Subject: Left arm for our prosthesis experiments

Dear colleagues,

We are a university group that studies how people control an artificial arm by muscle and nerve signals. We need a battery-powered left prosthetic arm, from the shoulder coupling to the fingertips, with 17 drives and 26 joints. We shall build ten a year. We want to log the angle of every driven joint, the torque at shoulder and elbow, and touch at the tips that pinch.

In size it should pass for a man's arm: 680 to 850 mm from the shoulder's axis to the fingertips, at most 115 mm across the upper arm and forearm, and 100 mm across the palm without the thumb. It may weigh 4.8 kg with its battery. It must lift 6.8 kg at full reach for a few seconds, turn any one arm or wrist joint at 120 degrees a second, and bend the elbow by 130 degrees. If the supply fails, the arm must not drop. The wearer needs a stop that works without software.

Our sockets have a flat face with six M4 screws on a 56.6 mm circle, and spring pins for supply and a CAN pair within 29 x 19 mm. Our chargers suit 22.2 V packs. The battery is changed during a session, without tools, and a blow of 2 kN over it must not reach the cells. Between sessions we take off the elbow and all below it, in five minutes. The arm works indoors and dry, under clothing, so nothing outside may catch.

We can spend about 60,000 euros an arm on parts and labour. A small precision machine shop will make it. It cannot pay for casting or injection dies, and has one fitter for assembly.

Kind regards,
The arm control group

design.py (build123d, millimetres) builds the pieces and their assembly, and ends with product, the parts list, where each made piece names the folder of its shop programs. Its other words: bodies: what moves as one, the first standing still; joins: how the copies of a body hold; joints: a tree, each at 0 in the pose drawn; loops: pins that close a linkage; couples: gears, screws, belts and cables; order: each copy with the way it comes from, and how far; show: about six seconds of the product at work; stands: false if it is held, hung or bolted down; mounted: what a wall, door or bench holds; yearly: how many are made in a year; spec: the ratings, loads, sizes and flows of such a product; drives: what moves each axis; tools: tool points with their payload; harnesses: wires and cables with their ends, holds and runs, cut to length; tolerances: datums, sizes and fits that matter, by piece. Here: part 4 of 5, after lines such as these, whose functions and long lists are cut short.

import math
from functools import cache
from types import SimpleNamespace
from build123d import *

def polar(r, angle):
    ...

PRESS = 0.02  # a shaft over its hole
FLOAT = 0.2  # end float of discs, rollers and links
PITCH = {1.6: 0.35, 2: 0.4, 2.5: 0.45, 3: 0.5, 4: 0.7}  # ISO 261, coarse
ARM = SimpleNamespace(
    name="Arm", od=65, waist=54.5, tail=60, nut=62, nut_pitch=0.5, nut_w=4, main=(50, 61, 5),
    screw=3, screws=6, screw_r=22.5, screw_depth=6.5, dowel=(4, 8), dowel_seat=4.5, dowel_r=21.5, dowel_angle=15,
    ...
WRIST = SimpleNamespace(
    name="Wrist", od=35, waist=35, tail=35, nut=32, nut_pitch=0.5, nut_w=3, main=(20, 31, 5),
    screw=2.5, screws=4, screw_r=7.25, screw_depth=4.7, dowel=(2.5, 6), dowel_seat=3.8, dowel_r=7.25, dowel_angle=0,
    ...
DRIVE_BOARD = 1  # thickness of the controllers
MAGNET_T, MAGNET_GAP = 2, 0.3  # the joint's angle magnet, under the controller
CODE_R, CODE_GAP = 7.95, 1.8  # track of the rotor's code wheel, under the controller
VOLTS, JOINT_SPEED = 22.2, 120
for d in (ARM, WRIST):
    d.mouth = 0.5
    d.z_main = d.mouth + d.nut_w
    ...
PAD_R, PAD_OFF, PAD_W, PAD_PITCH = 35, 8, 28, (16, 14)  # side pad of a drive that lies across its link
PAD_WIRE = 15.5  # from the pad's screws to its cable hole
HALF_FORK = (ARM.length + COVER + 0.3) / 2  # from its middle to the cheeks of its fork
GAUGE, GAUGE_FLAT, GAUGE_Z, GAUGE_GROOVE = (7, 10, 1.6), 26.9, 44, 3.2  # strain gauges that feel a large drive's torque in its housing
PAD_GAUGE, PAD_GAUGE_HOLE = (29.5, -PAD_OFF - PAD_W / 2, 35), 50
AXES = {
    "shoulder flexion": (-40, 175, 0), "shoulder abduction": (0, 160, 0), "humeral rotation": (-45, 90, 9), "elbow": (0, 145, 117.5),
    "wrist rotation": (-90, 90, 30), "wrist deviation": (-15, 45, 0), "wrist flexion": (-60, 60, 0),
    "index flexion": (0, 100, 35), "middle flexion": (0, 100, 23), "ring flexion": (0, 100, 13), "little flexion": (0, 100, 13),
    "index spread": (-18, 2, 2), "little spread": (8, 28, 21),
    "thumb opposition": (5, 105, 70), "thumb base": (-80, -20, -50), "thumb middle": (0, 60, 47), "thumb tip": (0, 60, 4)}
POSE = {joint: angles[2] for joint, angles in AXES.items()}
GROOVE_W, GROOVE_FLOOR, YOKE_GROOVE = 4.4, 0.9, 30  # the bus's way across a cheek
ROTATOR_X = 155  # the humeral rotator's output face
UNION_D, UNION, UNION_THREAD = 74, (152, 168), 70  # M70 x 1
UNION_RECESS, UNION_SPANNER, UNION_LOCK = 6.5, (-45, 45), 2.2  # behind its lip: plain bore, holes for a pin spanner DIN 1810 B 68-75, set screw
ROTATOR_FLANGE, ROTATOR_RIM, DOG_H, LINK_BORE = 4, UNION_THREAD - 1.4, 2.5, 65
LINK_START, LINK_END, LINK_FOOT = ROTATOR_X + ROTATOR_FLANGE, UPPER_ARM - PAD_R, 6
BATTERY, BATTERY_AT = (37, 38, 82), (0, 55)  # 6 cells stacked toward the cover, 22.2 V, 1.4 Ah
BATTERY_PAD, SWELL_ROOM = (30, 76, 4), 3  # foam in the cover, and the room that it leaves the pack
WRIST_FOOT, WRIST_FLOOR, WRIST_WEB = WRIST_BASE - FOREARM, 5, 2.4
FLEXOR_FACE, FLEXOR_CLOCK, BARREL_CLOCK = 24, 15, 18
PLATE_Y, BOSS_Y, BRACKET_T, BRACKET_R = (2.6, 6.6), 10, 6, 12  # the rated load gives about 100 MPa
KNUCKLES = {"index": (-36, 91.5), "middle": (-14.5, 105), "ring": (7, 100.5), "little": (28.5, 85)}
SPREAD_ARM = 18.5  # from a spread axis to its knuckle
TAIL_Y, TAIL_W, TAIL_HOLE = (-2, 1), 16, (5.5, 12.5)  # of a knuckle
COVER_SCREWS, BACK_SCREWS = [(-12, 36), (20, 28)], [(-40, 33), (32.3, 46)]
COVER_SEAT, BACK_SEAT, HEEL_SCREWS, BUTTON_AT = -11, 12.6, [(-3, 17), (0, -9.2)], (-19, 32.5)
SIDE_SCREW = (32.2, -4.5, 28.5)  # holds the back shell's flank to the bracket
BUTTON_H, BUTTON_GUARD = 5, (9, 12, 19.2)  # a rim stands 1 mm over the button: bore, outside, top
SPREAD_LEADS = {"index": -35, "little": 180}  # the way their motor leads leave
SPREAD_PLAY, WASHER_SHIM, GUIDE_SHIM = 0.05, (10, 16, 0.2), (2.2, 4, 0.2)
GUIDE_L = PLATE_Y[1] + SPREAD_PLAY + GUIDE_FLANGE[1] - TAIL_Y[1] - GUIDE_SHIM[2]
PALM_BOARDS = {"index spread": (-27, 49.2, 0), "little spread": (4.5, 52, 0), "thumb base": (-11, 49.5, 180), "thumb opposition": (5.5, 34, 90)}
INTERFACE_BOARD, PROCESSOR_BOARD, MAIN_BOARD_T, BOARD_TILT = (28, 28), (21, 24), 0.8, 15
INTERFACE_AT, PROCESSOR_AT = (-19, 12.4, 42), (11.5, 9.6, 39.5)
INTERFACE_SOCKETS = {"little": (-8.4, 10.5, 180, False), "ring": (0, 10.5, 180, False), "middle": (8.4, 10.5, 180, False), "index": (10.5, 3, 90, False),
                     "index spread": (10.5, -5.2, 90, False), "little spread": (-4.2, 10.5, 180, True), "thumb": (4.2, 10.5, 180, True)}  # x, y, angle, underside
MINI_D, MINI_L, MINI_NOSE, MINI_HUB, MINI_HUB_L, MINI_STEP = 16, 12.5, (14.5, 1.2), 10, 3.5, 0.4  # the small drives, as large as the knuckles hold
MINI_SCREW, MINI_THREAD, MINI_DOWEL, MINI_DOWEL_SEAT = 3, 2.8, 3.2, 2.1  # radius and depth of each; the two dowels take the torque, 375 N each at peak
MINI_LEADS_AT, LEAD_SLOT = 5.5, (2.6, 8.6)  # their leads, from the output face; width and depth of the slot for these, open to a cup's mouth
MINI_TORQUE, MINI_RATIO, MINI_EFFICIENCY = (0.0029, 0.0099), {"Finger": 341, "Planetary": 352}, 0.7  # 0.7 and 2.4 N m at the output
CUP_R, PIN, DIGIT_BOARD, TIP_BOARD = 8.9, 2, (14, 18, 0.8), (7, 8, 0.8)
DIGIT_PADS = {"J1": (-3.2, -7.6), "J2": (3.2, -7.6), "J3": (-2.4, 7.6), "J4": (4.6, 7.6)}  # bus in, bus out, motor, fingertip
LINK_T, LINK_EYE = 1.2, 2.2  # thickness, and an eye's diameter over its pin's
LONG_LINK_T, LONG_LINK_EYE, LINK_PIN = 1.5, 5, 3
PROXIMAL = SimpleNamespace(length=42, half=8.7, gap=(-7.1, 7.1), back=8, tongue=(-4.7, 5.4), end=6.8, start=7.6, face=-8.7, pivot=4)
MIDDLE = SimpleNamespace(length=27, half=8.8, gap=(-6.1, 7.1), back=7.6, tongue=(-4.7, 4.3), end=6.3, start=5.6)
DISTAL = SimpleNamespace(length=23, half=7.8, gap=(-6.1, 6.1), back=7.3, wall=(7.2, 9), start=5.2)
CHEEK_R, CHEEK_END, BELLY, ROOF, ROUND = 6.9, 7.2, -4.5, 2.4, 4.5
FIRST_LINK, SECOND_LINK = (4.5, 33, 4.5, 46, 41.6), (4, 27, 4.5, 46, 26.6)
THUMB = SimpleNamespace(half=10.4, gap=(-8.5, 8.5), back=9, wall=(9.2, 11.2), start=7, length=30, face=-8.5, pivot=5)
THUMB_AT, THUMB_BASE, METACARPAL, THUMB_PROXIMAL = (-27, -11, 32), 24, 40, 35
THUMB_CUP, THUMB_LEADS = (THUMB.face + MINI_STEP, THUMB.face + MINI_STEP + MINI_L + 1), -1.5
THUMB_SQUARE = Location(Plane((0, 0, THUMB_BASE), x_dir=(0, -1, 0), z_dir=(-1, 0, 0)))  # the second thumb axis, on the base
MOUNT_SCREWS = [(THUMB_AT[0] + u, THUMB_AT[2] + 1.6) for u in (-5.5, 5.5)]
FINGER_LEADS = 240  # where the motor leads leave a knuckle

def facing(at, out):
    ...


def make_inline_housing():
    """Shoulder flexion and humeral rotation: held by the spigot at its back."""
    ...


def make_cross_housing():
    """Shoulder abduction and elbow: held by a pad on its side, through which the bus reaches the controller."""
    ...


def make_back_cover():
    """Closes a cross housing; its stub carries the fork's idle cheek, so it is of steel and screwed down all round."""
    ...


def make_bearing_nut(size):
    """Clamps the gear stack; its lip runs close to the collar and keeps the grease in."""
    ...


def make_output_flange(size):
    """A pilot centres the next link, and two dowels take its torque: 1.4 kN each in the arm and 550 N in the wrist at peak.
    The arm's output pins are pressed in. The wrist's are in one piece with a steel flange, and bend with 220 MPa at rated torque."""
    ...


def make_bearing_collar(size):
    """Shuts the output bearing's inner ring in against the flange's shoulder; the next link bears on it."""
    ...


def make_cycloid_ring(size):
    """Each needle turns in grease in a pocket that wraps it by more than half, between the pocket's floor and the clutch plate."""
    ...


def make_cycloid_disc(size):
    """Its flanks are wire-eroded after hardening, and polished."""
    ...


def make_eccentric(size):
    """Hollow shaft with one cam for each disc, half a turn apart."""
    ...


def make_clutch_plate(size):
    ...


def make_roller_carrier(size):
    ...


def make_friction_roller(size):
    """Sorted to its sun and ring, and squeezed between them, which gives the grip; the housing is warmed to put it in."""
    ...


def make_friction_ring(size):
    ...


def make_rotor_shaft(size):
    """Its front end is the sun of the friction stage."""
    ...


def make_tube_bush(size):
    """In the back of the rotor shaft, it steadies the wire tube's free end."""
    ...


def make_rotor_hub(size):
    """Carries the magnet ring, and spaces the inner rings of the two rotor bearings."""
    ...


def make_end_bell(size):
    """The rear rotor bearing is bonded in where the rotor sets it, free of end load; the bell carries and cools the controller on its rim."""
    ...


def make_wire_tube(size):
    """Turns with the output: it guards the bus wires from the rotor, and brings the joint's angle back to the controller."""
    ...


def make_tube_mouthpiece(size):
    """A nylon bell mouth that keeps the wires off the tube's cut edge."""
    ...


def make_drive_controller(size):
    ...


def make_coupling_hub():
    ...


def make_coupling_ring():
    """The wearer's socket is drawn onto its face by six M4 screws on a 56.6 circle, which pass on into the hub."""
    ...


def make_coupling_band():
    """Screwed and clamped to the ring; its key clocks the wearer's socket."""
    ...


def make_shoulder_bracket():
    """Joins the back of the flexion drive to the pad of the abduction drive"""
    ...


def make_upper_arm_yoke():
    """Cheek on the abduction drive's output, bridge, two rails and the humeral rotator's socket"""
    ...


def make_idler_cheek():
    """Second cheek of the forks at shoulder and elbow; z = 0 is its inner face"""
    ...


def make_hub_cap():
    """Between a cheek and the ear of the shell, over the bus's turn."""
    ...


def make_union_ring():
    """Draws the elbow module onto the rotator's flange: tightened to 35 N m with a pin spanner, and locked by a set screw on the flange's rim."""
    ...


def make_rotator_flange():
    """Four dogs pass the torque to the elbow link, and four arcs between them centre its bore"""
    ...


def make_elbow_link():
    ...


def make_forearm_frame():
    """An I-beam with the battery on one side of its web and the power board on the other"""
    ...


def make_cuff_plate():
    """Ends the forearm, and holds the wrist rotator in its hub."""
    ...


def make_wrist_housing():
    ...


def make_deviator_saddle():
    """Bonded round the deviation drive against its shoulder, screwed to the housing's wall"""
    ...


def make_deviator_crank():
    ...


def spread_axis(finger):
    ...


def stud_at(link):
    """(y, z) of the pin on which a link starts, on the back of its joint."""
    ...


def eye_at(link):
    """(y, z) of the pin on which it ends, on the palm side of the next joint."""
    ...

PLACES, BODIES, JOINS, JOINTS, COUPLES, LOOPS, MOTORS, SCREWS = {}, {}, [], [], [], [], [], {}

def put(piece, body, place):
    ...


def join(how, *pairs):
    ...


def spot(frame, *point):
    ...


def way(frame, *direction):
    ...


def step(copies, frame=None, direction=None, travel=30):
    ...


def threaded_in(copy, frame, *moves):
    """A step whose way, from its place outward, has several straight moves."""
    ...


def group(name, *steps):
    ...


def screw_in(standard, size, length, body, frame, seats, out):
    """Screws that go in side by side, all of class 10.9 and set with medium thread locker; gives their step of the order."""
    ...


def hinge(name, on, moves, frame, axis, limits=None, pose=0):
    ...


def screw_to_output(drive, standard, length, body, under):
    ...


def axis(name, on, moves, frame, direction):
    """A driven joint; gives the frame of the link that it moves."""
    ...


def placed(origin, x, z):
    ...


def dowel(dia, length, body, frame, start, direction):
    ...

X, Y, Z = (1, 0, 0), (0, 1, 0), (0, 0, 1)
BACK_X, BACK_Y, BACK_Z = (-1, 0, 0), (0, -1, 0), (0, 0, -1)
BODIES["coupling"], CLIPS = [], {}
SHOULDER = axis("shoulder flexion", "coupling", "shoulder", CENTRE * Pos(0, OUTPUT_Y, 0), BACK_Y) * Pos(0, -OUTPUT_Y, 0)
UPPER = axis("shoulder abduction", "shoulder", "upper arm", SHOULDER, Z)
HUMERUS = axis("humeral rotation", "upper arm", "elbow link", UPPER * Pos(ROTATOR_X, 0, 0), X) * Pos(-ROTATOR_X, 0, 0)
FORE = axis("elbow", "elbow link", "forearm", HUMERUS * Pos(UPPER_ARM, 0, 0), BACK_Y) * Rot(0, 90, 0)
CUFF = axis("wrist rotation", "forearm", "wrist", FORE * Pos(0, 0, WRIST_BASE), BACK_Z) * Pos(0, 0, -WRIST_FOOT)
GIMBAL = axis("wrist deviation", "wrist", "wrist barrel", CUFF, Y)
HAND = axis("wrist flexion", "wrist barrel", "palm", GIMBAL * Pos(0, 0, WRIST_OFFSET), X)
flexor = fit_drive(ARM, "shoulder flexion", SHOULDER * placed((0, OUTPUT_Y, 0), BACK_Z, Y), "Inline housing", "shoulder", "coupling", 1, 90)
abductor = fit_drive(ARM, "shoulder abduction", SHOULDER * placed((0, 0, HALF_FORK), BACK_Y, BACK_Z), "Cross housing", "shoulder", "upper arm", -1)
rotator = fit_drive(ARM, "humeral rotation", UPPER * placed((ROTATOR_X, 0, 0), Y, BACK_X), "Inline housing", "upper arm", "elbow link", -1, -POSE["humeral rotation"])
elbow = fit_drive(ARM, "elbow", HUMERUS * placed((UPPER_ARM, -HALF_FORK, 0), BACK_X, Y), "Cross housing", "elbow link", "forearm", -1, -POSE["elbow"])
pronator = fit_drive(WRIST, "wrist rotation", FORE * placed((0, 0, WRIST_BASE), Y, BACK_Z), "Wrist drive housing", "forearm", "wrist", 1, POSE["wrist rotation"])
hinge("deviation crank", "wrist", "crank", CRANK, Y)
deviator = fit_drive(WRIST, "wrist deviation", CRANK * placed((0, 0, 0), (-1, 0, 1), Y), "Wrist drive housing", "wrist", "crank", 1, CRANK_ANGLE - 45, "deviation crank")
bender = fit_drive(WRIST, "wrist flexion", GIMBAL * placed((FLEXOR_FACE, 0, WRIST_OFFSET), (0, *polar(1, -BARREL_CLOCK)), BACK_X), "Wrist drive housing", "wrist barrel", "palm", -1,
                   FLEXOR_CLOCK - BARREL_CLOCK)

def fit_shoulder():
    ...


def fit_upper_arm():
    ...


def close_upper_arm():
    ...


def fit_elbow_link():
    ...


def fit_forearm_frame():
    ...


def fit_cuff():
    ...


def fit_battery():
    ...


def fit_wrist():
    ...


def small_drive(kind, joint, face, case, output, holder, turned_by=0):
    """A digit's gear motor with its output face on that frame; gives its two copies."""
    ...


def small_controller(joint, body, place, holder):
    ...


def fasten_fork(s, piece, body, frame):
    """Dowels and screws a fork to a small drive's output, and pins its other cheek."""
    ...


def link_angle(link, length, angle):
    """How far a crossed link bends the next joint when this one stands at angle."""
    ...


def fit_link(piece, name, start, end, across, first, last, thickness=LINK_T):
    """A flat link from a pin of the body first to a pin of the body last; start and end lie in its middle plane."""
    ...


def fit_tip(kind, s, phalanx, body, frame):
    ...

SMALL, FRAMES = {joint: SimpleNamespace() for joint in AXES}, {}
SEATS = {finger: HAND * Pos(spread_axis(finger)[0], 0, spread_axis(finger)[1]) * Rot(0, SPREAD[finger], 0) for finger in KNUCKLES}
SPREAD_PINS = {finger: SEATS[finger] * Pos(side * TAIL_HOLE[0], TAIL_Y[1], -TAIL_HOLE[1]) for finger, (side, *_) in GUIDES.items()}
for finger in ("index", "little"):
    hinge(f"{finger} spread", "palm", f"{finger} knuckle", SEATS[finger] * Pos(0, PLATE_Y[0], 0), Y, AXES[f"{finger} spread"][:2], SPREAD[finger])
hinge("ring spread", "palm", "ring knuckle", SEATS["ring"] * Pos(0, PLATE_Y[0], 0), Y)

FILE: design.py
def fit_finger(finger):
    base = "palm" if finger == "middle" else f"{finger} knuckle"
    near, mid, far = (f"{finger} {name}" for name in ("proximal", "middle", "distal"))
    joint, root = f"{finger} flexion", SEATS[finger] * Pos(0, 0, SPREAD_ARM)
    bend = link_angle(FIRST_LINK, PROXIMAL.length, POSE[joint])
    first = axis(joint, base, near, root, X)
    second = first * Pos(0, 0, PROXIMAL.length) * Rot(bend, 0, 0)
    third = second * Pos(0, 0, MIDDLE.length) * Rot(link_angle(SECOND_LINK, MIDDLE.length, bend), 0, 0)
    FRAMES[finger] = root, first, second, third
    hinge(f"{finger} middle joint", near, mid, second, X)
    hinge(f"{finger} end joint", mid, far, third, X)
    knuckle, proximal = put("Knuckle", base, root), put("Proximal phalanx", near, first)
    middle, distal = put("Middle phalanx", mid, second), put("Distal phalanx", far, third)
    drive = small_drive("Finger", joint, root * placed((PROXIMAL.face, 0, 0), Z, X), base, near, knuckle, POSE[joint])

    x1, x2, end = PROXIMAL.tongue[1] + 0.1 + LONG_LINK_T / 2, PROXIMAL.tongue[0] - 0.1 - LINK_T / 2, first * Pos(0, 0, PROXIMAL.length)
    long = fit_link("Long finger link", f"{finger} long link", spot(root, x1, *stud_at(FIRST_LINK)), spot(second, x1, *eye_at(FIRST_LINK)), way(root, *X), base, mid, LONG_LINK_T)
    short = fit_link("Short finger link", f"{finger} short link", spot(end, x2, *stud_at(SECOND_LINK)), spot(third, x2, *eye_at(SECOND_LINK)), way(root, *X), near, far)
    stud = dowel(PIN, 8, near, end, (x2 - LINK_T / 2, *stud_at(SECOND_LINK)), X)
    eyes = dowel(LINK_PIN, 18, mid, second, (-9, *eye_at(FIRST_LINK)), X), dowel(PIN, 16, far, third, (-8, *eye_at(SECOND_LINK)), X)
    axles = dowel(PIN, 18, mid, second, (-9, 0, 0), X), dowel(PIN, 16, far, third, (-8, 0, 0), X)
    join("press", (stud, proximal), (eyes[0], middle), (eyes[1], distal), (axles[0], middle), (axles[1], distal))
    keys = [dowel(PIN, 6, base, SEATS[finger], (side * MINI_DOWEL, PLATE_Y[0] - MINI_STEP + MINI_DOWEL_SEAT, 0), BACK_Y) for side in (1, -1) if finger in SPREAD_LEADS]
    join("press", *((key, knuckle) for key in keys))
    return [group(f"{finger} finger", step(knuckle), step(drive, root, BACK_X), step(long, root, X),
                  step(proximal, first, Y), *fasten_fork(PROXIMAL, proximal, near, first), step(stud, root, BACK_X), step(short, root, BACK_X),
                  step(middle, second, Y), step([axles[0], eyes[0]], root, X), step(distal, third, Z), step([axles[1], eyes[1]], root, BACK_X),
                  *fit_tip("Sensor tip" if finger == "index" else "Plain tip", DISTAL, distal, far, third)),
            step(f"@{finger} finger", HAND, BACK_Y, 40), *(step(key, HAND, BACK_Y, 10) for key in keys),
            screw_in("ISO10642", 2, 6, base, SEATS[finger], [(0, TAIL_Y[0] + 0.2, side * MINI_SCREW) for side in (1, -1)], BACK_Y),
            small_controller(joint, base, SEATS[finger] * placed((0, TAIL_Y[0], -2), X, BACK_Y), knuckle)]


def fit_thumb():
    s, root = THUMB, HAND * placed(THUMB_AT, BACK_Z, BACK_Y)
    holder, body, frame = put("Thumb mount", "palm", root), "palm", root * Rot(90, 0, 0)
    steps, FRAMES["thumb"] = [step(holder)], [root]
    chain = (("thumb opposition", "Thumb base", THUMB_SQUARE), ("thumb base", "Thumb metacarpal", Pos(0, 0, METACARPAL)),
             ("thumb middle", "Thumb proximal", Pos(0, 0, THUMB_PROXIMAL)), ("thumb tip", "Thumb distal", Location()))
    inside = {"thumb base": "thumb middle", "thumb middle": "thumb tip"}  # a segment holds the next joint's controller
    for joint, piece, reach in chain:
        sense = -1 if joint == "thumb opposition" else 1
        moved = axis(joint, body, piece.lower(), frame, (sense, 0, 0))
        drive = small_drive("Planetary", joint, frame * placed((s.face, 0, 0), Z, X), body, piece.lower(), holder, sense * POSE[joint])
        body = piece.lower()
        holder = put(piece, body, moved)
        segment = holder
        if joint in inside:
            place = moved * reach * placed((0, s.back - ROOF, -CUP_R - 1 - DIGIT_BOARD[1] / 2), X, BACK_Y)
            steps.append(group(f"{body} set", step(holder), small_controller(inside[joint], body, place, holder)))
            segment = f"@{body} set"
        steps += [step(drive, frame, BACK_X), step(segment, moved, Z), *fasten_fork(s, holder, body, moved)]
        FRAMES["thumb"].append(moved)
        frame = moved * reach
    steps += fit_tip("Thumb tip", s, holder, body, FRAMES["thumb"][4])
    return [group("thumb", *steps), threaded_in("@thumb", HAND, BACK_Y, (-57, 0, -17)),
            screw_in("ISO10642", 2.5, 8, "palm", HAND, [(x, PLATE_Y[1], z) for x, z in MOUNT_SCREWS], Y)]


def fit_pads():
    """They close the digits once these are wired."""
    pads = [(f"Thumb {name} cover", f"thumb {name}", f"Thumb {name}-1", frame) for name, frame in zip(("metacarpal", "proximal"), FRAMES["thumb"][2:])]
    pads += [(f"{name} pad", f"{finger} {name.lower()}", f"{name} phalanx-{k}", frame)
             for k, finger in enumerate(KNUCKLES, 1) for name, frame in zip(("Proximal", "Middle"), FRAMES[finger][1:])]
    steps = []
    for piece, body, phalanx, frame in pads:
        pad = put(piece, body, frame)
        join("glue", (pad, phalanx))
        steps.append(threaded_in(pad, frame, (0, -2, 0), (-30, 0, 0)) if "index" in body else step(pad, frame, BACK_Y, 3))
    return steps


INTERFACE_PLACE = HAND * placed(INTERFACE_AT, BACK_X, Y)
PROCESSOR_PLACE = HAND * Pos(*PROCESSOR_AT) * Rot(0, 0, -BOARD_TILT) * placed((0, 0, 0), BACK_X, Y)

def fit_hand():
    frame = put("Palm frame", "palm", HAND)
    face = lambda finger: SEATS[finger] * placed((0, PLATE_Y[0] - MINI_STEP, 0), Z, Y)
    steps = [step(frame), *(step(small_drive("Planetary", f"{f} spread", face(f), "palm", f"{f} knuckle", frame), HAND, Y) for f in ("index", "little"))]
    idler, sleeve = put("Spread idler", "ring knuckle", face("ring")), put("Spread bush", "palm", SEATS["ring"] * facing((0, BOSS_Y, 0), BACK_Y))
    link = fit_link("Spread link", "spread link", *(spot(SPREAD_PINS[f], 0, GUIDE_SHIM[2] + (FLOAT + LINK_T) / 2, 0) for f in ("little", "ring")), way(HAND, *Y), "little knuckle", "ring knuckle")
    guides = [put("Spread guide", f"{f} knuckle", place * facing((0, GUIDE_SHIM[2], 0), Y)) for f, place in SPREAD_PINS.items()]
    washers = [put("Spread washer", f"{f} knuckle", SEATS[f] * facing((0, TAIL_Y[1] + WASHER_SHIM[2], 0), Y)) for f in SPREAD_LEADS]
    shims = [put("Guide shim", f"{f} knuckle", place * facing((0, 0, 0), Y)) for f, place in SPREAD_PINS.items()]
    shims += [put("Washer shim", f"{f} knuckle", SEATS[f] * facing((0, TAIL_Y[1], 0), Y)) for f in SPREAD_LEADS]
    join("glue", (sleeve, frame))
    steps += [small_controller(joint, "palm", HAND * placed((x, PLATE_Y[0], z), X, BACK_Y) * Rot(0, 0, angle), frame) for joint, (x, z, angle) in PALM_BOARDS.items()]
    steps += [step(sleeve, HAND, Y), step(idler, HAND, Y), step(guides, HAND, Y), step(link, HAND, BACK_Y), step(washers, HAND, BACK_Y), step(shims, HAND, BACK_Y),
              *(s for finger in KNUCKLES for s in fit_finger(finger)),
              *(screw_in("ISO7045", 2, 10, f"{f} knuckle", place, [(0, GUIDE_SHIM[2] + GUIDE_L, 0)], Y) for f, place in SPREAD_PINS.items()), *fit_thumb()]
    shelf, interface, processor = put("Board shelf", "palm", HAND), put("Interface board", "palm", INTERFACE_PLACE), put("Processor board", "palm", PROCESSOR_PLACE)
    button = put("Power button", "palm", HAND * placed((BUTTON_AT[0], INTERFACE_AT[1] + MAIN_BOARD_T, BUTTON_AT[1]), X, Y))
    join("glue", (shelf, frame), (interface, shelf), (processor, shelf))  # the boards lie on tape that peels off
    join("solder", (button, interface))
    heel, cover, shell = put("Heel cap", "palm", HAND), put("Palm cover", "palm", HAND), put("Back shell", "palm", HAND)
    return [group("hand", *steps, step(shelf, HAND, Y), step([interface, processor], HAND, Y), step(button, HAND, Y), *fit_pads()),
            threaded_in("@hand", HAND, (2.5, 0, 0), (0, 0, 50)), screw_to_output(bender, "ISO10642", 10, "palm", BRACKET_T), threaded_in("Wrist drive cap-1", GIMBAL, (-2, 0, 0), (0, 7, 8), (0, 45, 0)), step(heel, HAND, X),
            screw_in("ISO10642", 2, 6, "palm", HAND, [(FLEXOR_FACE + BRACKET_T + 3.2, y, z) for y, z in HEEL_SCREWS], X),
            step(shell, HAND, Y, 40), screw_in("ISO4762", 2, 10, "palm", HAND, [(x, BACK_SEAT, z) for x, z in BACK_SCREWS], Y), screw_in("ISO7045", 2, 6, "palm", HAND, [SIDE_SCREW], X),
            threaded_in(cover, HAND, (0, -18, 0), (95, 0, 0)), screw_in("ISO4762", 2, 16, "palm", HAND, [(x, COVER_SEAT, z) for x, z in COVER_SCREWS], BACK_Y)]


ORDER = [*fit_shoulder(), *fit_upper_arm(), *close_upper_arm(), *fit_elbow_link(), *fit_forearm_frame(), *fit_cuff(), *fit_wrist(), *fit_hand(), *fit_battery()]


# ================================================================ wiring
# Rails: +24V from the battery (22.2 V, 1.4 Ah) through the power board, with a slow fuse of 8 A toward the shoulder and one of 2 A toward wrist and hand;
#   each board makes its own +3V3. At rated torque and full speed, with its losses, an arm drive takes 8.2 A, a wrist drive 1 A and a hand drive 0.33 A.
#   No such move lasts 2 s, and a held load takes nothing. The arm's bus has two wires and two contacts for each pole: 8 A without end, 13 A for 2 s.
#   The controllers share that between them, so two arm joints that both work at rated torque run at four fifths of their speed.
# Each arm and wrist motor, its code wheel and the joint's angle magnet belong to the controller on its back; these hang in a chain on one bus
#   (supply and CAN) that passes through the hollow drives, with a plug pair at the elbow module. The roller clutches hold the joints, so no brake is wired.
# In each wire tube the bus is of loose, fine-stranded PTFE wires that lie straight in the middle of the joint's range, and on both sides it is clipped,
#   or potted in a groove, so that no twist reaches a crimp. The worst is the shoulder's, with 108 degrees each way on 100 mm;
#   if the 60 mm along the axis take it all, that is three fifths of what such wire bears.
# The four large housings carry strain gauges, which feel the joint's torque whether the clutch is locked or not.
#   The wrist has none: it has the motor's current while it drives, and the gear's wind-up at the angle magnet while it holds
# Each hand motor has a digit controller, which commutates it by its Hall sensors and reads the joint by the angle sensor on its output.
#   These are on RS-485 from the interface board, which fuses each line; the fingertip boards hang on them.
# The power board keeps the supply on only while frames run on CANH. The stop button on the back of the hand shorts that line, so a press,
#   a broken bus or a dead processor cuts all drives within 0.1 s, with no firmware in the way, and a held button keeps them cut.
#   The limb starts again only after the button was free for 5 s, was then held for 2 s, and is let go.
HARNESSES = []
CUT_LENGTHS = {
    "shoulder flexion motor": [19], "shoulder flexion gauge": [26], "shoulder abduction motor": [19], "shoulder abduction gauge": [50],
    "humeral rotation motor": [19], "humeral rotation gauge": [26], "elbow motor": [19], "elbow gauge": [50], "wrist rotation motor": [3.9],
    "wrist deviation motor": [3.9], "wrist flexion motor": [3.9], "coupling bus": [26, 100, 9], "shoulder bus": [80], "upper arm bus": [26, 98, 102],
    "rotator bus": [26, 110, 50], "elbow link bus": [70, 135], "elbow bus": [26, 95, 90], "battery lead": [85], "forearm bus": [65],
    "wrist bus": [6, 75, 80], "deviation bus": [90], "hand bus": [6, 85, 55], "main flex": [8], "little line": [75, 4.1], "ring line": [60, 4.1],
    "middle line": [37], "index line": [30, 4.1], "index spread line": [29], "little spread line": [50], "thumb line": [70],
    "index flexion motor": [6.5], "middle flexion motor": [6.5], "ring flexion motor": [6.5], "little flexion motor": [6.5],
    "index spread motor": [45], "little spread motor": [45], "thumb opposition motor": [25], "thumb base motor": [55, 6], "thumb middle motor": [17],
    "thumb tip motor": [17], "thumb palm line": [21], "thumb root line": [31, 70, 22], "thumb middle line": [14, 29, 22], "thumb sensor line": [34],
    "index sensor line": [40, 45, 31],
}


def cores(nets, colours, power, signal, amps):
    """(net, wire, amps) in pin order; amps gives those of the first, thicker wires."""
    return [(net, f"{power if k < len(amps) else signal} {colour}", amps[k] if k < len(amps) else 0.02) for k, (net, colour) in enumerate(zip(nets.split(), colours.split()))]


ARM_BUS = cores("+24V +24V GND GND CANH CANL", "red red black black yellow green", "AWG22 PTFE flex", "AWG28 PTFE flex", (4, 4, 4, 4))
WRIST_BUS = cores("+24V +24V GND GND CANH CANL", "red red black black yellow green", "AWG30 PTFE flex", "AWG32 PTFE flex", (1, 1, 1, 1))
HAND_BUS = cores("+24V GND A B", "brown black grey white", "AWG32 flex", "AWG32 flex", (0.55, 0.55))  # for two drives at most
THUMB_BUS = cores("+24V GND A B", "brown black grey white", "AWG30 flex", "AWG32 flex", (0.8, 0.8))  # for three, and all that lies behind their fuse
GAUGE_LEADS = cores("+3V3 GAUGE_P GAUGE_N GND", "red green white black", "", "AWG32 flex", ())
TIP_BUS = cores("+3V3 GND SCL SDA", "brown black grey white", "AWG38 flex", "AWG38 flex", ())
MINI_LEADS = cores("U V W +3V3 GND ANGLE HALL_U HALL_V HALL_W", "brown grey black orange black white yellow green blue", "AWG34 flex", "AWG38 flex", (0.3, 0.3, 0.3))
POWER_PLUG = {"amps": 6.5, "mm2": 0.52}  # Pico-Lock of 2 mm pitch
BUS_R = 1.7  # from the middle of the arm's bus to a face on which it is bonded


def socket(board, ref, **more):
    return {"board": board, "ref": ref, **more}


def pads(name, ref, *out):
    return socket(SMALL[name].board, ref, out=way(SMALL[name].place, *out))


def through(frame, *points):
    return [spot(frame, *point) for point in points]


def dab(copy, frame, at, along, **more):
    return {"by": "glue", "on": copy, "at": spot(frame, *at), "along": way(frame, *along), **more}


def harness(name, after, first, course, last, wires, sleeved=False):
    """One run between two ends; course lists the points that lead it and the clips and dabs that hold it. A sleeve starts at the last hold."""
    lengths, holds = list(CUT_LENGTHS.get(name, [0] * 9)), {}
    run = ["a", lengths.pop(0)]
    for item in course:
        if isinstance(item, dict):
            holds[f"hold {len(holds) + 1}"] = item
            run += [f"hold {len(holds)}", lengths.pop(0)]
        else:
            run.append(item)
    runs = [[*run, "b"]]
    if sleeved:
        k = run.index(f"hold {len(holds)}")
        runs = [run[:k + 1], {"via": [*run[k:], "b"], "cover": "sleeve"}]
    HARNESSES.append({"name": name, "after": after, "ends": {"a": first, "b": last}, "holds": holds, "runs": runs,
                      "wires": [[net, f"a.{pin}", f"b.{pin}", wire, amps] for pin, (net, wire, amps) in enumerate(wires, 1)]})


def bus_socket(drive, ref, **more):
    """The housings go on after the wires are threaded; both sockets of a controller are wired alike."""
    return socket(drive.board, ref, fitted_in_place=True, keyed="by the length of the lead", **(POWER_PLUG if drive.size is ARM else {}), **more)


def down_the_tube(drive, **more):
    """From a socket through the controller's clip, and on down the wire tube."""
    d, top = drive.size, drive.size.z_board + DRIVE_BOARD
    if d is ARM:
        loop, over = [(-1.5, 7.6, 1.9), (5, 12.6, 2.2), (9, 13.4, 2.3), (11.4, 10, 2.3)], [(4.2, 2.9, 3.1), (1.4, 1, 2.3)]
    else:
        loop, over = [], [(4.9, 2.4, 2.2), (2.8, 0.5, 2.7), (0.5, 0.1, 1.2)]
    loop, over = (through(drive.frame, *((x, drive.side * y, top + z) for x, y, z in points)) for points in (loop, over))
    return [*loop, {**drive.clip.hold, **more}, *over, *through(drive.frame, (0, 0, top - 3), (0, 0, d.dish_depth + 1))]


def from_the_side(drive, side=-1):
    """Through the housing's window to a socket."""
    top = drive.size.z_board + DRIVE_BOARD
    if drive.size is WRIST:
        return through(drive.frame, (19, side * 4.2, top + 2.2), (13, side * 4.6, top + 2.2), (5, side * 7.2, top + 1.7))
    return through(drive.frame, (PAD_R + 1, -PAD_OFF, HALF_FORK + PAD_WIRE), (31.5, -PAD_OFF, 53), (30.5, -PAD_OFF, 59.5), (26, -PAD_OFF, top + 2.7), (10, -7, top + 3), (-1.5, -4.4, top + 3))


def wire_gauge(joint, drive):
    place, top, (x, y, _) = drive.gauge_place, ARM.z_board + DRIVE_BOARD, PAD_GAUGE
    leads = {"on": drive.gauge, "by": "lead", "at": spot(place, 0, GAUGE[1] / 2, 1), "out": way(place, *Y), "row": way(place, *X), "pitch": 0.7}
    if drive.housing.startswith("Cross"):
        course = [(x, y - 2, PAD_GAUGE_HOLE - 4), (x, y + 1, PAD_GAUGE_HOLE), (x, y + 10, PAD_GAUGE_HOLE), (28.7, -6.2, 53.5), (28.6, -5.8, 59.5), (25, -5.7, top + 2.2)]
    else:
        course = [(GAUGE_FLAT + 1.3, 0, 56), (GAUGE_FLAT + 1.6, 0, top + 0.5), (25.5, 0, top + 3.2)]
    harness(f"{joint} gauge", drive.gauge, leads, through(drive.frame, *course), socket(drive.board, "J4", fitted_in_place=True), GAUGE_LEADS)


def wire_arm():
    for drive, joint in zip((flexor, abductor, rotator, elbow, pronator, deviator, bender), AXES):
        d = drive.size
        leads = {"on": drive.stator, "by": "lead", "at": spot(drive.frame, -d.lead_r, 0, d.z_bell - 0.6), "out": way(drive.frame, *Z), "row": way(drive.frame, *Y), "pitch": 2}
        wire, amps = "AWG20 PTFE" if d is ARM else "AWG28 PTFE", round(0.82 * d.amps, 1)  # each phase conducts for two thirds of the time
        loop = through(drive.frame * Pos(-d.lead_r, 0, d.z_board), (0, 0, 2), (3.5, 0, 5.3)) if d is ARM else []
        harness(f"{joint} motor", drive.board, leads, loop, socket(drive.board, "J3"), cores("U V W", "brown grey black", wire, wire, [amps] * 3))
        if d is ARM:
            wire_gauge(joint, drive)
    contacts = PLACES["Contact board"][0]
    harness("coupling bus", "@contact set", bus_socket(flexor, "J1", after="Coupling ring-1"),
            [*down_the_tube(flexor, after="Coupling ring-1"), *through(contacts, (-1.5, 0.6, -4.8), (-6.5, 1.8, -4), (-11.5, -1, -3.2), (-11.5, -6, -2.6), (-8.5, -7.5, -2.3)), CLIPS["coupling"].hold],
            socket("Contact board-1", "J1", **POWER_PLUG), ARM_BUS)
    harness("shoulder bus", "Coupling band-1", bus_socket(flexor, "J2"),
            [*through(flexor.frame, (-1, -6, 63.6), (9, -7.6, 63.4), (14.5, -7.8, 65.5)), *from_the_side(abductor)], bus_socket(abductor, "J2", after="@flexion module"), ARM_BUS)
    groove = UPPER * Pos(0, 0, HALF_FORK + GROOVE_FLOOR + BUS_R) * Rot(0, 0, YOKE_GROOVE)
    harness("upper arm bus", rotator.put, bus_socket(abductor, "J1"),
            [*down_the_tube(abductor), *through(groove, (1.5, 0, -1.8), (6, 0, 0.2)), dab("Upper arm yoke-1", groove, (20, 0, 0), X), *through(groove, (34, 0, 0)),
             *through(UPPER, (45, 20, 28), (58, 14, 12)), *through(rotator.frame, (1, -2, 78), (-1.8, -3, 68), (-4, -4.4, 63.6))], bus_socket(rotator, "J2"), ARM_BUS)
    pair = {"by": "Micro-Fit 2x3", "body": "elbow link", "at": spot(HUMERUS, 192, 0, 0), "row": way(HUMERUS, *Y), "fitted_in_place": True, "after": "@elbow module", "amps": 6.5}
    flange = PLACES["Rotator flange"][0]
    harness("rotator bus", rotator.clip.copy, bus_socket(rotator, "J1"),
            [*down_the_tube(rotator), *through(flange, (1, -2.5, 2.5), (7, -9.5, 5.5), (15.5, -7.5, 6.3)), {**CLIPS["rotator"].hold, "after": CLIPS["rotator"].copy},
             *through(flange, (15.5, 7.5, 6.5), (7, 9, 8), (1.5, 3.5, 12))], {**pair, "out": way(HUMERUS, *BACK_X), "mates": "elbow link bus.b"}, ARM_BUS)
    slack = through(HUMERUS, (225, 13, -10), (203, 5, -15), (197, -10, -17), (208, -19, -10), (220, -13, -8), (214, -3, -2))  # lets the plugs be drawn out of the link
    harness("elbow link bus", "Elbow link-1", bus_socket(elbow, "J2"), [*from_the_side(elbow)[::-1], dab("Elbow link-1", HUMERUS, (LINK_END - 16, 17.8, -PAD_OFF), BACK_X), *slack],
            {**pair, "out": way(HUMERUS, *X), "mates": "rotator bus.b"}, ARM_BUS, sleeved=True)
    cheek = -HALF_FORK - GROOVE_FLOOR - BUS_R
    harness("elbow bus", "@forearm frame", bus_socket(elbow, "J1"),
            [*down_the_tube(elbow), *through(FORE, (0, cheek + 1.8, 1.5), (0, cheek, 6)), dab("Elbow yoke-1", FORE, (0, cheek, 18), Z),
             *through(FORE, (0, cheek, 34), (0, -33.5, 40), (0, -28, 46), (0, -20, 51), (0, 8, 51), (0, 16.5, 55))],
            socket("Power board-1", "J2", **POWER_PLUG), ARM_BUS, sleeved=True)
    battery = {"on": "Battery-1", "by": "XT30", "at": spot(FORE, 0, -22, BATTERY_AT[1] + BATTERY[2]), "out": way(FORE, *Z), "row": way(FORE, *X), "after": "Battery-1"}
    harness("battery lead", "Power board-1", battery, through(FORE, (2.5, -22, 153), (10, -21, 153.5), (16.5, -14, 145), (18, 0, 140), (15, 13, 138), (7, 18.7, 131)),
            socket("Power board-1", "J1"), cores("GND VBAT", "black red", "AWG16 PTFE", "", (10, 10)))
    # Both leads of the wrist rotator are plugged in on the bench, and go into the cuff with it.
    harness("forearm bus", pronator.board, socket("Power board-1", "J3", after=pronator.put, mm2=0.08), [*through(FORE, (-8.5, 20, 124), (-6, 25, 137)), *from_the_side(pronator)],
            bus_socket(pronator, "J2"), [(net.replace("+24V", "+24V_WRIST>+24V"), *core) for net, *core in WRIST_BUS])
    floor = WRIST_FOOT + WRIST_WEB + WRIST.clip_h
    harness("wrist bus", pronator.clip.copy, bus_socket(pronator, "J1"),
            [*down_the_tube(pronator), *through(CUFF, (-1.2, 0, floor - 1.2), (-5, 0, floor + 0.2)), {**CLIPS["wrist"].hold, "after": "@wrist shell"},
             *through(CUFF, (-22, 2, -68), (-24, 10, -56)), *through(deviator.frame, (24, -7, 41)), *from_the_side(deviator)], bus_socket(deviator, "J2", after="@wrist works"), WRIST_BUS)
    harness("deviation bus", "@barrel", bus_socket(deviator, "J1"),
            [*from_the_side(deviator, 1)[::-1], *through(CUFF, (-12, 26, -26), (-7, 25.5, -17), (-8, 25.5, -8), (-16, 24.5, -5.5), (-21, 21, -5)), *from_the_side(bender, 1)],
            bus_socket(bender, "J1"), WRIST_BUS)
    groove = HAND * Pos(FLEXOR_FACE + BRACKET_T - 1.6, 0, 0) * Rot(-FLEXOR_CLOCK, 0, 0)
    harness("hand bus", "@hand", bus_socket(bender, "J2"),
            [*down_the_tube(bender), *through(groove, (-1.2, 0, 1.2), (0.1, 0, 5)), dab("Palm frame-1", groove, (0, 0, 16), Z),
             *through(HAND, (28.4, 7.5, 28), (27.6, 10.2, 40), (25.5, 11, 54), (21.5, 10.5, 58))], socket("Processor board-1", "J1"), WRIST_BUS)


def wire_hand():
    done = "Power button-1"
    harness("main flex", done, socket("Processor board-1", "J2"), [], socket("Interface board-1", "J8"), [])
    HARNESSES[-1]["cables"] = [{"kind": "FFC 14-way 0.5 pitch", "from": "a", "to": "b", "amps": 0.5}]
    flat, upright = (0, -1, 0.7), (0, 0, 1)
    for name, board, out, course in (
            ("little", "little flexion", flat, [(-10, 13, 63), (-8.5, 3, 66), (-5, -8, 63), (5, -11, 50), (13, -8, 45), (18, -4.5, 49)]),
            ("ring", "ring flexion", flat, [(-18.6, 13.5, 63), (-16, 3, 67), (-12, -6, 66), (-7, -11, 60), (0, -6, 61)]),
            ("middle", "middle flexion", flat, [(-26, 14, 62.5), (-21.5, 4, 66.5), (-20, -4, 68), (-18.2, -5.6, 72.5)]),
            ("index", "index flexion", flat, [(-38.2, 12, 45.5), (-38.5, 3, 47), (-39.3, -2.5, 51)]),
            ("index spread", "index spread", (-0.7, 0.7, 0.7), [(-37.5, 13, 39.5), (-38.5, 6, 43.8), (-36.5, -0.5, 46)]),
            ("little spread", "little spread", upright, [(-14.6, 9.5, 61.5), (-13, 2, 62.5), (-10.5, -8, 58), (-3, -8, 48), (1, -3, 44.6)]),
            ("thumb", "thumb opposition", upright, [(-22.4, 9.5, 61.5), (-19.5, 2, 62.5), (-15, -7, 58), (-4, -11, 44), (8, -8, 39), (12.8, -3, 37.4)])):
        number = list(INTERFACE_SOCKETS).index(name) + 1
        plug = socket("Interface board-1", f"J{number}", keyed="by the length of the lead; all seven are wired alike")
        course = through(HAND, *course)
        if name in KNUCKLES and name != "middle":
            course.append(dab(f"Knuckle-{list(KNUCKLES).index(name) + 1}", SEATS[name], (DIGIT_PADS["J1"][0], TAIL_Y[0] - 1.9, -14.5), Z))
            out = (0, -1, 0.4)
        ref, (supply, *wires) = ("J2", THUMB_BUS) if name == "thumb" else ("J1", HAND_BUS)
        harness(f"{name} line", done, plug, course, pads(board, ref, *out), [(f"+24V_{number}>+24V", *supply[1:]), *wires])

    def motor_leads(joint, frame, at, out, course, pad_out):
        leads = {"on": SMALL[joint].case, "by": "lead", "at": spot(frame, *at), "out": way(frame, *out), "row": way(SMALL[joint].face, *Z), "pitch": 0.65}
        harness(f"{joint} motor", done, leads, course, pads(joint, "J3", *pad_out), MINI_LEADS)

    case, thumb_leads = MINI_D / 2, THUMB.face + MINI_LEADS_AT
    for finger in KNUCKLES:
        root = FRAMES[finger][0]
        motor_leads(f"{finger} flexion", root, (PROXIMAL.face + MINI_LEADS_AT, *polar(case, FINGER_LEADS)), (0, *polar(1, FINGER_LEADS)), through(root, (-3, -5.1, -9.8)), (0, 1, 0.8))
    for finger, course in (("index", [(-26.4, 8.2, 64), (-27.6, 8.2, 58), (-33.5, 8.2, 54.5), (-37.8, 3, 53), (-35, -3, 53), (-31, -1.5, 53.5)]), ("little", [(15.5, 8.2, 63), (14, 7.8, 57), (14, 1, 53.5), (10, -4, 55), (3, -3, 59)])):
        x, z = spread_axis(finger)
        u, v = polar(1, SPREAD_LEADS[finger])
        motor_leads(f"{finger} spread", HAND, (x + case * u, PLATE_Y[0] - MINI_STEP + MINI_LEADS_AT, z + case * v), (u, 0, v), through(HAND, *course), flat if finger == "index" else upright)
    mount, base, metacarpal, proximal, distal = FRAMES["thumb"]
    beside, wall = (THUMB_CUP[1] + THUMB.gap[1]) / 2, THUMB.gap[1] - 0.9
    motor_leads("thumb opposition", mount, (thumb_leads, case, 0), Y, through(HAND, (-15.8, -10.5, 34), (-12, -8, 30.5), (-4, -4, 31)), upright)
    motor_leads("thumb base", base, (0, -thumb_leads, THUMB_BASE - case), BACK_Z,
                [*through(base, (1, 3.2, 11.2), (5.8, 4.2, 9), (beside, 5.5, 2)), *through(HAND, (-16, -7, 26.5), (-9, -5, 27.5)),
                 dab("Palm frame-1", HAND, (-6.8, 1.3, 36), Z)], (0, 1, 0.5))
    for joint, frame, end in (("thumb middle", metacarpal, METACARPAL), ("thumb tip", proximal, THUMB_PROXIMAL)):
        motor_leads(joint, frame, (thumb_leads, THUMB_LEADS, end - math.sqrt(case ** 2 - THUMB_LEADS ** 2)), BACK_Z, through(frame, (-3, -1.4, end - 14), (-2.8, 1.8, end - 16.5)), flat)
    harness("thumb palm line", done, pads("index spread", "J2", 0.3, 0.7, 0.7), through(HAND, (-21, -2.5, 46), (-16.5, -2.5, 52.5)), pads("thumb base", "J2", 0.3, 0.7, 0.7), HAND_BUS)
    harness("thumb root line", done, pads("thumb opposition", "J1", *upright),
            [*through(HAND, (11, -3.5, 30), (0, -4, 27.5)), dab("Palm frame-1", HAND, (-11, 1.7, 27.2), BACK_X), *through(HAND, (-22, -1, 25.7), (-30, -7, 25.7)),
             *through(base, (beside, -4, 4), (4, -6.3, 11), (-2.5, -beside, 19.5)), *through(metacarpal, (beside, -2.5, 6)),
             dab("Thumb metacarpal-1", metacarpal, (wall, -2, 15), Z), *through(metacarpal, (4.5, -1.5, 20.5), (-1.5, 1, 19.5))],
            pads("thumb middle", "J1", 0, 1, 1), THUMB_BUS)
    harness("thumb middle line", done, pads("thumb middle", "J2", 0, 1, 1),
            [*through(metacarpal, (4.5, 3, 19)), dab("Thumb metacarpal-1", metacarpal, (wall, 2, 26), Z), *through(metacarpal, (beside, -3.8, 38)),
             dab("Thumb proximal-1", proximal, (wall, -2, 10), Z), *through(proximal, (4.5, -1.5, 15.5), (-1.5, 1, 14.5))], pads("thumb tip", "J1", 0, 1, 1), THUMB_BUS)
    # The sensor lines are soldered to their boards before the tips go on.
    harness("thumb sensor line", SMALL["thumb distal"].board, pads("thumb tip", "J4", 0.4, 0.3, 1),
            [*through(proximal, (beside, 0.5, 27.5), (beside, -4, 35)), *through(distal, (beside, -2.5, 6.5), (3.5, -1.8, 9.8))], pads("thumb distal", "J1", 0.5, -1, 0.6), TIP_BUS)
    root, first, second, third = FRAMES["index"]
    harness("index sensor line", SMALL["index distal"].board, {**pads("index flexion", "J4", 0.4, 1, 0.6), "after": done},
            [*through(root, (6.3, -4.2, -7)), *through(first, (6.3, -3.8, 0), (6.3, -2.8, 8)), dab("Proximal phalanx-1", first, (2, PROXIMAL.back - ROOF - 0.8, 21), Z),
             *through(first, (5.6, 3.8, 31), (6.3, 4.2, 38)), *through(second, (6.3, 4.2, 1), (6.3, 3.6, 7)), dab("Middle phalanx-1", second, (3.5, MIDDLE.back - ROOF - 0.8, 14), Z),
             *through(second, (5.2, 3.4, 21), (5.2, 3.4, 27)), *through(third, (5.2, 1.5, 4), (5, -0.6, 6.4), (2.6, -1.6, 8))], pads("index distal", "J1", 0.5, -1, 0.6), TIP_BUS)


wire_arm()
wire_hand()


# ================================================================ pieces
AL7075, AL6061, STAINLESS, NYLON, FR4 = "aluminium 7075-T6", "aluminium 6061-T6", "stainless steel 304", "PA12", "FR4"
TOUGH, HARD, LINK_STEEL = "alloy steel 42CrMo4", "bearing steel 100Cr6", "stainless steel 420"
PREHARD, BEARING_BRONZE, RUBBER = "wear steel 450 HB", "phosphor bronze", "rubber NBR"  # the rings are cut from hard stock, so no quench moves their pockets
SATIN, BRIGHT, BLACK, BRONZE, STEEL = "satin aluminium", "polished aluminium", "black anodised", "bronze", "steel"
LACQUER, CREAM, SKIN, GREEN = "#1c1612 paint", "#f0d58c plastic", "#f0d58c rubber", "green plastic"
MADE = {
    "Arm bearing nut": (AL7075, BLACK),
    "Arm bearing collar": (AL7075, SATIN),
    "Arm output flange": (AL7075, SATIN),
    "Arm cycloid ring": (PREHARD, STEEL),
    "Arm cycloid disc": (HARD, STEEL),
    "Arm eccentric": (TOUGH, STEEL),
    "Arm clutch plate": (AL7075, SATIN),
    "Arm roller carrier": (TOUGH, STEEL),
    "Arm friction roller": (HARD, STEEL),
    "Arm friction ring": (HARD, STEEL),
    "Arm rotor shaft": (HARD, STEEL),
    "Arm rotor hub": (AL7075, SATIN),
    "Arm end bell": (AL7075, SATIN),
    "Arm wire tube": (STAINLESS, STEEL),
    "Arm tube bush": (BEARING_BRONZE, BRONZE),
    "Arm tube mouthpiece": ("PA6", "white plastic"),
    "Arm controller": (FR4, GREEN),
    "Wrist bearing nut": (AL7075, BLACK),
    "Wrist bearing collar": (AL7075, SATIN),
    "Wrist output flange": (TOUGH, STEEL),
    "Wrist cycloid ring": (PREHARD, STEEL),
    "Wrist cycloid disc": (HARD, STEEL),
    "Wrist eccentric": (TOUGH, STEEL),
    "Wrist clutch plate": (AL7075, SATIN),
    "Wrist roller carrier": (TOUGH, STEEL),
    "Wrist friction roller": (HARD, STEEL),
    "Wrist friction ring": (HARD, STEEL),
    "Wrist rotor shaft": (HARD, STEEL),
    "Wrist rotor hub": (AL7075, SATIN),
    "Wrist end bell": (AL7075, SATIN),
    "Wrist wire tube": (STAINLESS, STEEL),
    "Wrist tube bush": (BEARING_BRONZE, BRONZE),
    "Wrist tube mouthpiece": ("PA6", "white plastic"),
    "Wrist controller": (FR4, GREEN),
    "Inline housing": (AL7075, SATIN),
    "Back cover": (TOUGH, "nickel"),
    "Coupling hub": (AL7075, SATIN),
    "Coupling ring": (AL7075, SATIN),
    "Coupling band": (AL7075, SATIN),
    "Shoulder bracket": (AL7075, SATIN),
    "Upper arm yoke": (AL7075, SATIN),
    "Idler cheek": (AL7075, SATIN),
    "Hub cap": (AL7075, SATIN),
    "Rotator flange": (AL7075, SATIN),
    "Elbow link": (AL7075, SATIN),
    "Forearm frame": (AL7075, SATIN),
    "Cuff plate": (AL7075, SATIN),
    "Wrist housing": (AL7075, SATIN),
    "Deviator saddle": (AL7075, SATIN),
    "Deviator crank": (TOUGH, "nickel"),
    "Union ring": (AL7075, BRIGHT),
    "Band clasp": (AL6061, SATIN),
    "Cross housing": (AL7075, BLACK),
    "Wrist drive housing": (AL7075, BLACK),
    "Wrist drive cap": (AL7075, BLACK),
    "Elbow yoke": (AL7075, BLACK),
    "Wrist band": (AL7075, BLACK),
    "Trunnion ring": (AL7075, BLACK),
    "Thumb mount": (AL7075, BLACK),
    "Thumb base": (AL7075, BLACK),
    "Palm frame": (AL7075, BLACK),
    "Elbow cap": (AL6061, SATIN),
    "Knuckle": (TOUGH, "nickel"),
    "Proximal phalanx": (AL7075, SATIN),
    "Middle phalanx": (AL7075, SATIN),
    "Distal phalanx": (AL7075, SATIN),
    "Thumb metacarpal": (AL7075, SATIN),
    "Thumb proximal": (AL7075, SATIN),
    "Thumb distal": (AL7075, SATIN),
    "Wrist link": (BEARING_BRONZE, BRONZE),
    "Spread idler": (STAINLESS, STEEL),
    "Wrist link pin": (TOUGH, STEEL),
    "Trunnion link pin": (TOUGH, STEEL),
    "Wrist pivot pin": (LINK_STEEL, STEEL),
    "Wrist thrust washer": (BEARING_BRONZE, BRONZE),
    "Spread bush": (BEARING_BRONZE, BRONZE),
    "Spread washer": (BEARING_BRONZE, BRONZE),
    "Spread guide": (BEARING_BRONZE, BRONZE),
    "Drive sleeve": (NYLON, LACQUER),
    "Upper arm shell": (NYLON, LACQUER),
    "Forearm shell": (NYLON, LACQUER),
    "Battery cover": (NYLON, LACQUER),
    "Battery span": (AL7075, SATIN),
    "Shoulder cap": (NYLON, LACQUER),
    "Board hatch": (NYLON, LACQUER),
    "Barrel guard": (NYLON, CREAM),
    "Heel cap": (NYLON, CREAM),
    "Palm cover": (NYLON, CREAM),
    "Back shell": (NYLON, CREAM),
    "Board shelf": (NYLON, CREAM),
    "Proximal pad": (RUBBER, SKIN),
    "Middle pad": (RUBBER, SKIN),
    "Sensor tip": (RUBBER, SKIN),
    "Plain tip": (NYLON, CREAM),
    "Thumb tip": (RUBBER, SKIN),
    "Battery tray": (NYLON, "black plastic"),
    "Shoulder grommet": (NYLON, "black plastic"),
    "Wrist grommet": (NYLON, "black plastic"),
    "Arm bus clip": (NYLON, "black plastic"),
    "Wrist bus clip": (NYLON, "black plastic"),
    "Grip pad": (RUBBER, "#4a3020 rubber"),
    "Contact insulator": ("phenolic laminate", "#a87838 plastic"),
    "Contact board": (FR4, "#7a2418 plastic"),
    "Power board": (FR4, GREEN),
    "Power contact": ("brass C260", "gold"),
    "Signal contact": ("brass C260", "gold"),
    "Long finger link": (LINK_STEEL, STEEL),
    "Short finger link": (LINK_STEEL, STEEL),
    "Spread link": (LINK_STEEL, STEEL),
    "Thumb metacarpal cover": (NYLON, CREAM),
    "Thumb proximal cover": (NYLON, CREAM),
    "Digit controller": (FR4, "black plastic"),
    "Fingertip board": (FR4, GREEN),
    "Interface board": (FR4, GREEN),
    "Processor board": (FR4, GREEN),
}


def bought_for(d, motor, grams, bearings):
    """What is bought for one size of drive; bearings gives each one's name and the grams of its two rings."""
    n = d.name
    return {
        f"{n} motor stator": {"bought": motor, "material": "laminated steel and copper", "finish": "copper", "grams": grams[0]},
        f"{n} motor rotor": {"bought": motor, "material": "steel ring with neodymium magnets", "finish": "nickel", "grams": grams[1]},
        f"{n} roller axle": {"bought": f"hardened and ground oversize dowel pin {d.axle + PRESS:g} x {d.axle_l}, steel", "material": "hardened steel"},
        f"{n} needle set": {"bought": f"set of {d.needles} needle rollers {d.needle[0]} x {d.needle[1]}, grade G2, hardened and ground", "material": "bearing steel", "finish": "ground steel"},
        f"{n} joint encoder magnet": {"bought": f"ring magnet {d.magnet:g} x {d.tube:g} x {MAGNET_T}, N42SH, magnetised across", "material": "neodymium", "finish": "nickel"},
        f"{n} code wheel": {"bought": f"reflective code wheel, 625 lines and index on radius {CODE_R}, bore {d.journal[0]}", "material": "aluminium", "finish": BRIGHT},
        **{f"{n} {kind} {part}": {"bought": name, "material": "bearing steel", "finish": "ground steel", "grams": weight}
           for kind, (name, *weights) in bearings.items() for part, weight in zip(("outer ring", "inner ring", "input hub"), weights)}}


MINI_THREADS = [{"male": False, "d": 2, "pitch": PITCH[2], "from": [x, 0, 0], "to": [x, 0, MINI_THREAD]} for x in (-MINI_SCREW, MINI_SCREW)]
# The roller bearings, clutches and hand gear motors are made to order: catalogues have none so short.
# At peak torque a cam carries 2.5 kN in the arm and 1.3 kN in the wrist, four times what a ball bearing of its size bears.
BOUGHT = {
    **bought_for(ARM, f"frameless torque motor 50 x 8, bore 26, 24 V, {ARM.torque} N m, 0.7 N m peak", (82, 22), {
        "output bearing": ("crossed roller bearing RAU5005, 50 x 61 x 5", 17, 15), "shaft bearing": ("ball bearing 6700 ZZ C3, 10 x 15 x 4", 1.1, 0.9),
        "pivot bearing": ("cylindrical roller bearing 10 x 15 x 4, 2.5 kN static", 1.3, 1.1),
        "cam bearing": ("cylindrical roller bearing 12 x 18 x 4, 4 kN static", 2, 1.7), "clutch": ("two-way roller clutch bearing (torque diode) 10 x 28 x 6, 3 N m", 12, 6.5, 1.5)}),
    **bought_for(WRIST, f"frameless torque motor {WRIST.stator} x {WRIST.stack}, bore {WRIST.rotor_bore}, 24 V, {WRIST.torque} N m, 0.15 N m peak", (20, 6), {
        "output bearing": ("crossed roller bearing RAU2005, 20 x 31 x 5", 8, 7), "shaft bearing": ("ball bearing MR106 ZZ C3, 6 x 10 x 3", 0.45, 0.35),
        "pivot bearing": ("cylindrical roller bearing 6 x 10 x 3, 1.4 kN static", 0.5, 0.4),
        "cam bearing": ("cylindrical roller bearing 8 x 12 x 3.5, 2.4 kN static", 0.7, 0.6), "clutch": ("two-way roller clutch bearing (torque diode) 6 x 18 x 5, 0.6 N m", 4.5, 1.8, 0.7)}),
    **{f"{kind} drive {part}": {"bought": f"brushless gear motor {MINI_D} x {MINI_L}, 24 V, {gearing} {MINI_RATIO[kind]} to 1, with Hall sensors and output angle sensor",
                                "material": "steel", "finish": "steel", **more}
       for kind, gearing in (("Finger", "cycloidal"), ("Planetary", "three-stage planetary"))
       for part, more in (("case", {"grams": 12}), ("output", {"grams": 2, "threads": MINI_THREADS}))},
    "Washer shim": {"bought": "shim_ring {}x{}x{}".format(*WASHER_SHIM)},
    "Guide shim": {"bought": "precision shim washer {} x {} x {}".format(*GUIDE_SHIM), "material": "stainless steel", "finish": "steel"},
    "Sensor potting": {"bought": "two-part polyurethane potting rubber, 20 Shore A", "material": "polyurethane rubber", "finish": SKIN},
    "Arm output pin": {"bought": f"hardened and ground oversize dowel pin {ARM.pin + PRESS:g} x {ARM.pin_l}, steel", "material": "hardened steel"},
    "Battery": {"bought": "lithium polymer battery 6S, 22.2 V, 1400 mAh, 20 A, with protection board and thermistor", "material": "lithium polymer", "finish": "dark grey plastic", "grams": 240},
    "Battery pad": {"bought": "self-adhesive polyurethane foam pad {} x {} x {}".format(*BATTERY_PAD), "material": "polyurethane foam", "finish": "black rubber"},
    "Torque gauge": {"bought": "foil strain gauge, full bridge 1000 ohm, coated, with leads", "material": "polyimide", "finish": "black plastic", "grams": 0.2},
    "Power button": {"bought": f"tact switch 6 x 6 x {BUTTON_H}, normally open, round cap", "material": "plastic", "finish": "grey plastic", "grams": 0.5}}
THREADS = {  # (male, diameter, pitch, from, to), cut on the lathe
    **{piece: (False, d.nut, d.nut_pitch, [0, 0, d.mouth], [0, 0, d.z_main - 1.2]) for piece, d in (("Inline housing", ARM), ("Cross housing", ARM), ("Wrist drive housing", WRIST))},
    **{f"{d.name} bearing nut": (True, d.nut, d.nut_pitch, [0, 0, 0], [0, 0, d.nut_w]) for d in (ARM, WRIST)},
    "Union ring": (False, UNION_THREAD, 1, [0, 0, ROTATOR_X - UNION[0] + UNION_RECESS], [0, 0, UNION[1] - UNION[0]]),
    "Elbow link": (True, UNION_THREAD, 1, [LINK_START + DOG_H + 0.5, 0, 0], [UNION[1] - 1.7, 0, 0])}
PIECES = {**{name: {"folder": name.lower().replace(" ", "_"), "material": material, "finish": finish} for name, (material, finish) in MADE.items()}, **BOUGHT, **SCREWS}
for name, thread in THREADS.items():
    PIECES[name]["threads"] = [dict(zip(("male", "d", "pitch", "from", "to"), thread))]

fingers = lambda angle: {f"{finger} flexion": angle for finger in KNUCKLES}
OPEN = {**POSE, **fingers(5), "thumb opposition": 30, "thumb base": -65, "thumb middle": 15}
REACH = {**OPEN, "shoulder flexion": 35, "shoulder abduction": 25, "humeral rotation": -10, "elbow": 40, "wrist rotation": -15, "wrist deviation": 15, "wrist flexion": -25, "index spread": -12}
GRASP = {**REACH, **fingers(52), "index spread": -3, "little spread": 10, "thumb opposition": 45, "thumb middle": 35, "thumb tip": 35}
LIFT = {**GRASP, "shoulder flexion": 55, "shoulder abduction": 5, "humeral rotation": 45, "elbow": 95, "wrist rotation": 75, "wrist deviation": -10, "wrist flexion": 30}
SHOW = [(OPEN, 0.5), (REACH, 1.5), (GRASP, 0.7), (LIFT, 1.5), ({**POSE, **fingers(5)}, 1.5), (POSE, 0.5)]

product = {
    "name": "Modular prosthetic limb, left arm",
    "yearly": 10,
    "pieces": PIECES,
    "bodies": BODIES,
    "joins": JOINS,
    "joints": JOINTS,
    "couples": COUPLES,
    "loops": LOOPS,
    "drives": MOTORS,
    "tools": [{"on": "Palm frame-1", "at": spot(HAND, -4, -30, 78), "payload_kg": 6.8}],  # the middle of a grasped handle
    "harnesses": HARNESSES,
    "tolerances": {"together": [["Inline housing", "Shoulder bracket"], ["Inline housing", "Upper arm yoke"]]},
    "order": ORDER,
    "show": [{"move": {joint: angles[joint] - POSE[joint] for joint in AXES}, "seconds": time} for angles, time in SHOW],
    "spec": {"grams": 4800, "volts": VOLTS, "mates": [["Coupling hub-1", "PCD 56.6"]]},
    "stands": False,
    "mounted": ["Coupling ring-1"]}  # the wearer's socket holds it

if __name__ == "__main__":
    assembly = Compound(children=[
        *[place * make_bearing_nut("Arm") for place in PLACES["Arm bearing nut"]],  # Arm bearing nut
        *[place * make_bearing_collar("Arm") for place in PLACES["Arm bearing collar"]],  # Arm bearing collar
        *[place * make_output_flange("Arm") for place in PLACES["Arm output flange"]],  # Arm output flange
        *[place * make_cycloid_ring("Arm") for place in PLACES["Arm cycloid ring"]],  # Arm cycloid ring
        *[place * make_cycloid_disc("Arm") for place in PLACES["Arm cycloid disc"]],  # Arm cycloid disc
        *[place * make_eccentric("Arm") for place in PLACES["Arm eccentric"]],  # Arm eccentric
        *[place * make_clutch_plate("Arm") for place in PLACES["Arm clutch plate"]],  # Arm clutch plate
        *[place * make_roller_carrier("Arm") for place in PLACES["Arm roller carrier"]],  # Arm roller carrier
        *[place * make_friction_roller("Arm") for place in PLACES["Arm friction roller"]],  # Arm friction roller
        *[place * make_friction_ring("Arm") for place in PLACES["Arm friction ring"]],  # Arm friction ring
        *[place * make_rotor_shaft("Arm") for place in PLACES["Arm rotor shaft"]],  # Arm rotor shaft
        *[place * make_rotor_hub("Arm") for place in PLACES["Arm rotor hub"]],  # Arm rotor hub
        *[place * make_end_bell("Arm") for place in PLACES["Arm end bell"]],  # Arm end bell
        *[place * make_wire_tube("Arm") for place in PLACES["Arm wire tube"]],  # Arm wire tube
        *[place * make_tube_bush("Arm") for place in PLACES["Arm tube bush"]],  # Arm tube bush
        *[place * make_tube_mouthpiece("Arm") for place in PLACES["Arm tube mouthpiece"]],  # Arm tube mouthpiece
        *[place * make_drive_controller("Arm") for place in PLACES["Arm controller"]],  # Arm controller
        *[place * make_bearing_nut("Wrist") for place in PLACES["Wrist bearing nut"]],  # Wrist bearing nut
        *[place * make_bearing_collar("Wrist") for place in PLACES["Wrist bearing collar"]],  # Wrist bearing collar
        *[place * make_output_flange("Wrist") for place in PLACES["Wrist output flange"]],  # Wrist output flange
        *[place * make_cycloid_ring("Wrist") for place in PLACES["Wrist cycloid ring"]],  # Wrist cycloid ring
        *[place * make_cycloid_disc("Wrist") for place in PLACES["Wrist cycloid disc"]],  # Wrist cycloid disc
        *[place * make_eccentric("Wrist") for place in PLACES["Wrist eccentric"]],  # Wrist eccentric
        *[place * make_clutch_plate("Wrist") for place in PLACES["Wrist clutch plate"]],  # Wrist clutch plate
        *[place * make_roller_carrier("Wrist") for place in PLACES["Wrist roller carrier"]],  # Wrist roller carrier
        *[place * make_friction_roller("Wrist") for place in PLACES["Wrist friction roller"]],  # Wrist friction roller
        *[place * make_friction_ring("Wrist") for place in PLACES["Wrist friction ring"]],  # Wrist friction ring
        *[place * make_rotor_shaft("Wrist") for place in PLACES["Wrist rotor shaft"]],  # Wrist rotor shaft
        *[place * make_rotor_hub("Wrist") for place in PLACES["Wrist rotor hub"]],  # Wrist rotor hub
        *[place * make_end_bell("Wrist") for place in PLACES["Wrist end bell"]],  # Wrist end bell
        *[place * make_wire_tube("Wrist") for place in PLACES["Wrist wire tube"]],  # Wrist wire tube
        *[place * make_tube_bush("Wrist") for place in PLACES["Wrist tube bush"]],  # Wrist tube bush
        *[place * make_tube_mouthpiece("Wrist") for place in PLACES["Wrist tube mouthpiece"]],  # Wrist tube mouthpiece
        *[place * make_drive_controller("Wrist") for place in PLACES["Wrist controller"]],  # Wrist controller
        *[place * make_inline_housing() for place in PLACES["Inline housing"]],  # Inline housing
        *[place * make_back_cover() for place in PLACES["Back cover"]],  # Back cover
        *[place * make_coupling_hub() for place in PLACES["Coupling hub"]],  # Coupling hub
        *[place * make_coupling_ring() for place in PLACES["Coupling ring"]],  # Coupling ring
        *[place * make_coupling_band() for place in PLACES["Coupling band"]],  # Coupling band
        *[place * make_shoulder_bracket() for place in PLACES["Shoulder bracket"]],  # Shoulder bracket
        *[place * make_upper_arm_yoke() for place in PLACES["Upper arm yoke"]],  # Upper arm yoke
        *[place * make_idler_cheek() for place in PLACES["Idler cheek"]],  # Idler cheek
        *[place * make_hub_cap() for place in PLACES["Hub cap"]],  # Hub cap
        *[place * make_rotator_flange() for place in PLACES["Rotator flange"]],  # Rotator flange
        *[place * make_elbow_link() for place in PLACES["Elbow link"]],  # Elbow link
        *[place * make_forearm_frame() for place in PLACES["Forearm frame"]],  # Forearm frame
        *[place * make_cuff_plate() for place in PLACES["Cuff plate"]],  # Cuff plate
        *[place * make_wrist_housing() for place in PLACES["Wrist housing"]],  # Wrist housing
        *[place * make_deviator_saddle() for place in PLACES["Deviator saddle"]],  # Deviator saddle
        *[place * make_deviator_crank() for place in PLACES["Deviator crank"]],  # Deviator crank
        *[place * make_union_ring() for place in PLACES["Union ring"]],  # Union ring
        *[place * make_cross_housing() for place in PLACES["Cross housing"]],  # Cross housing
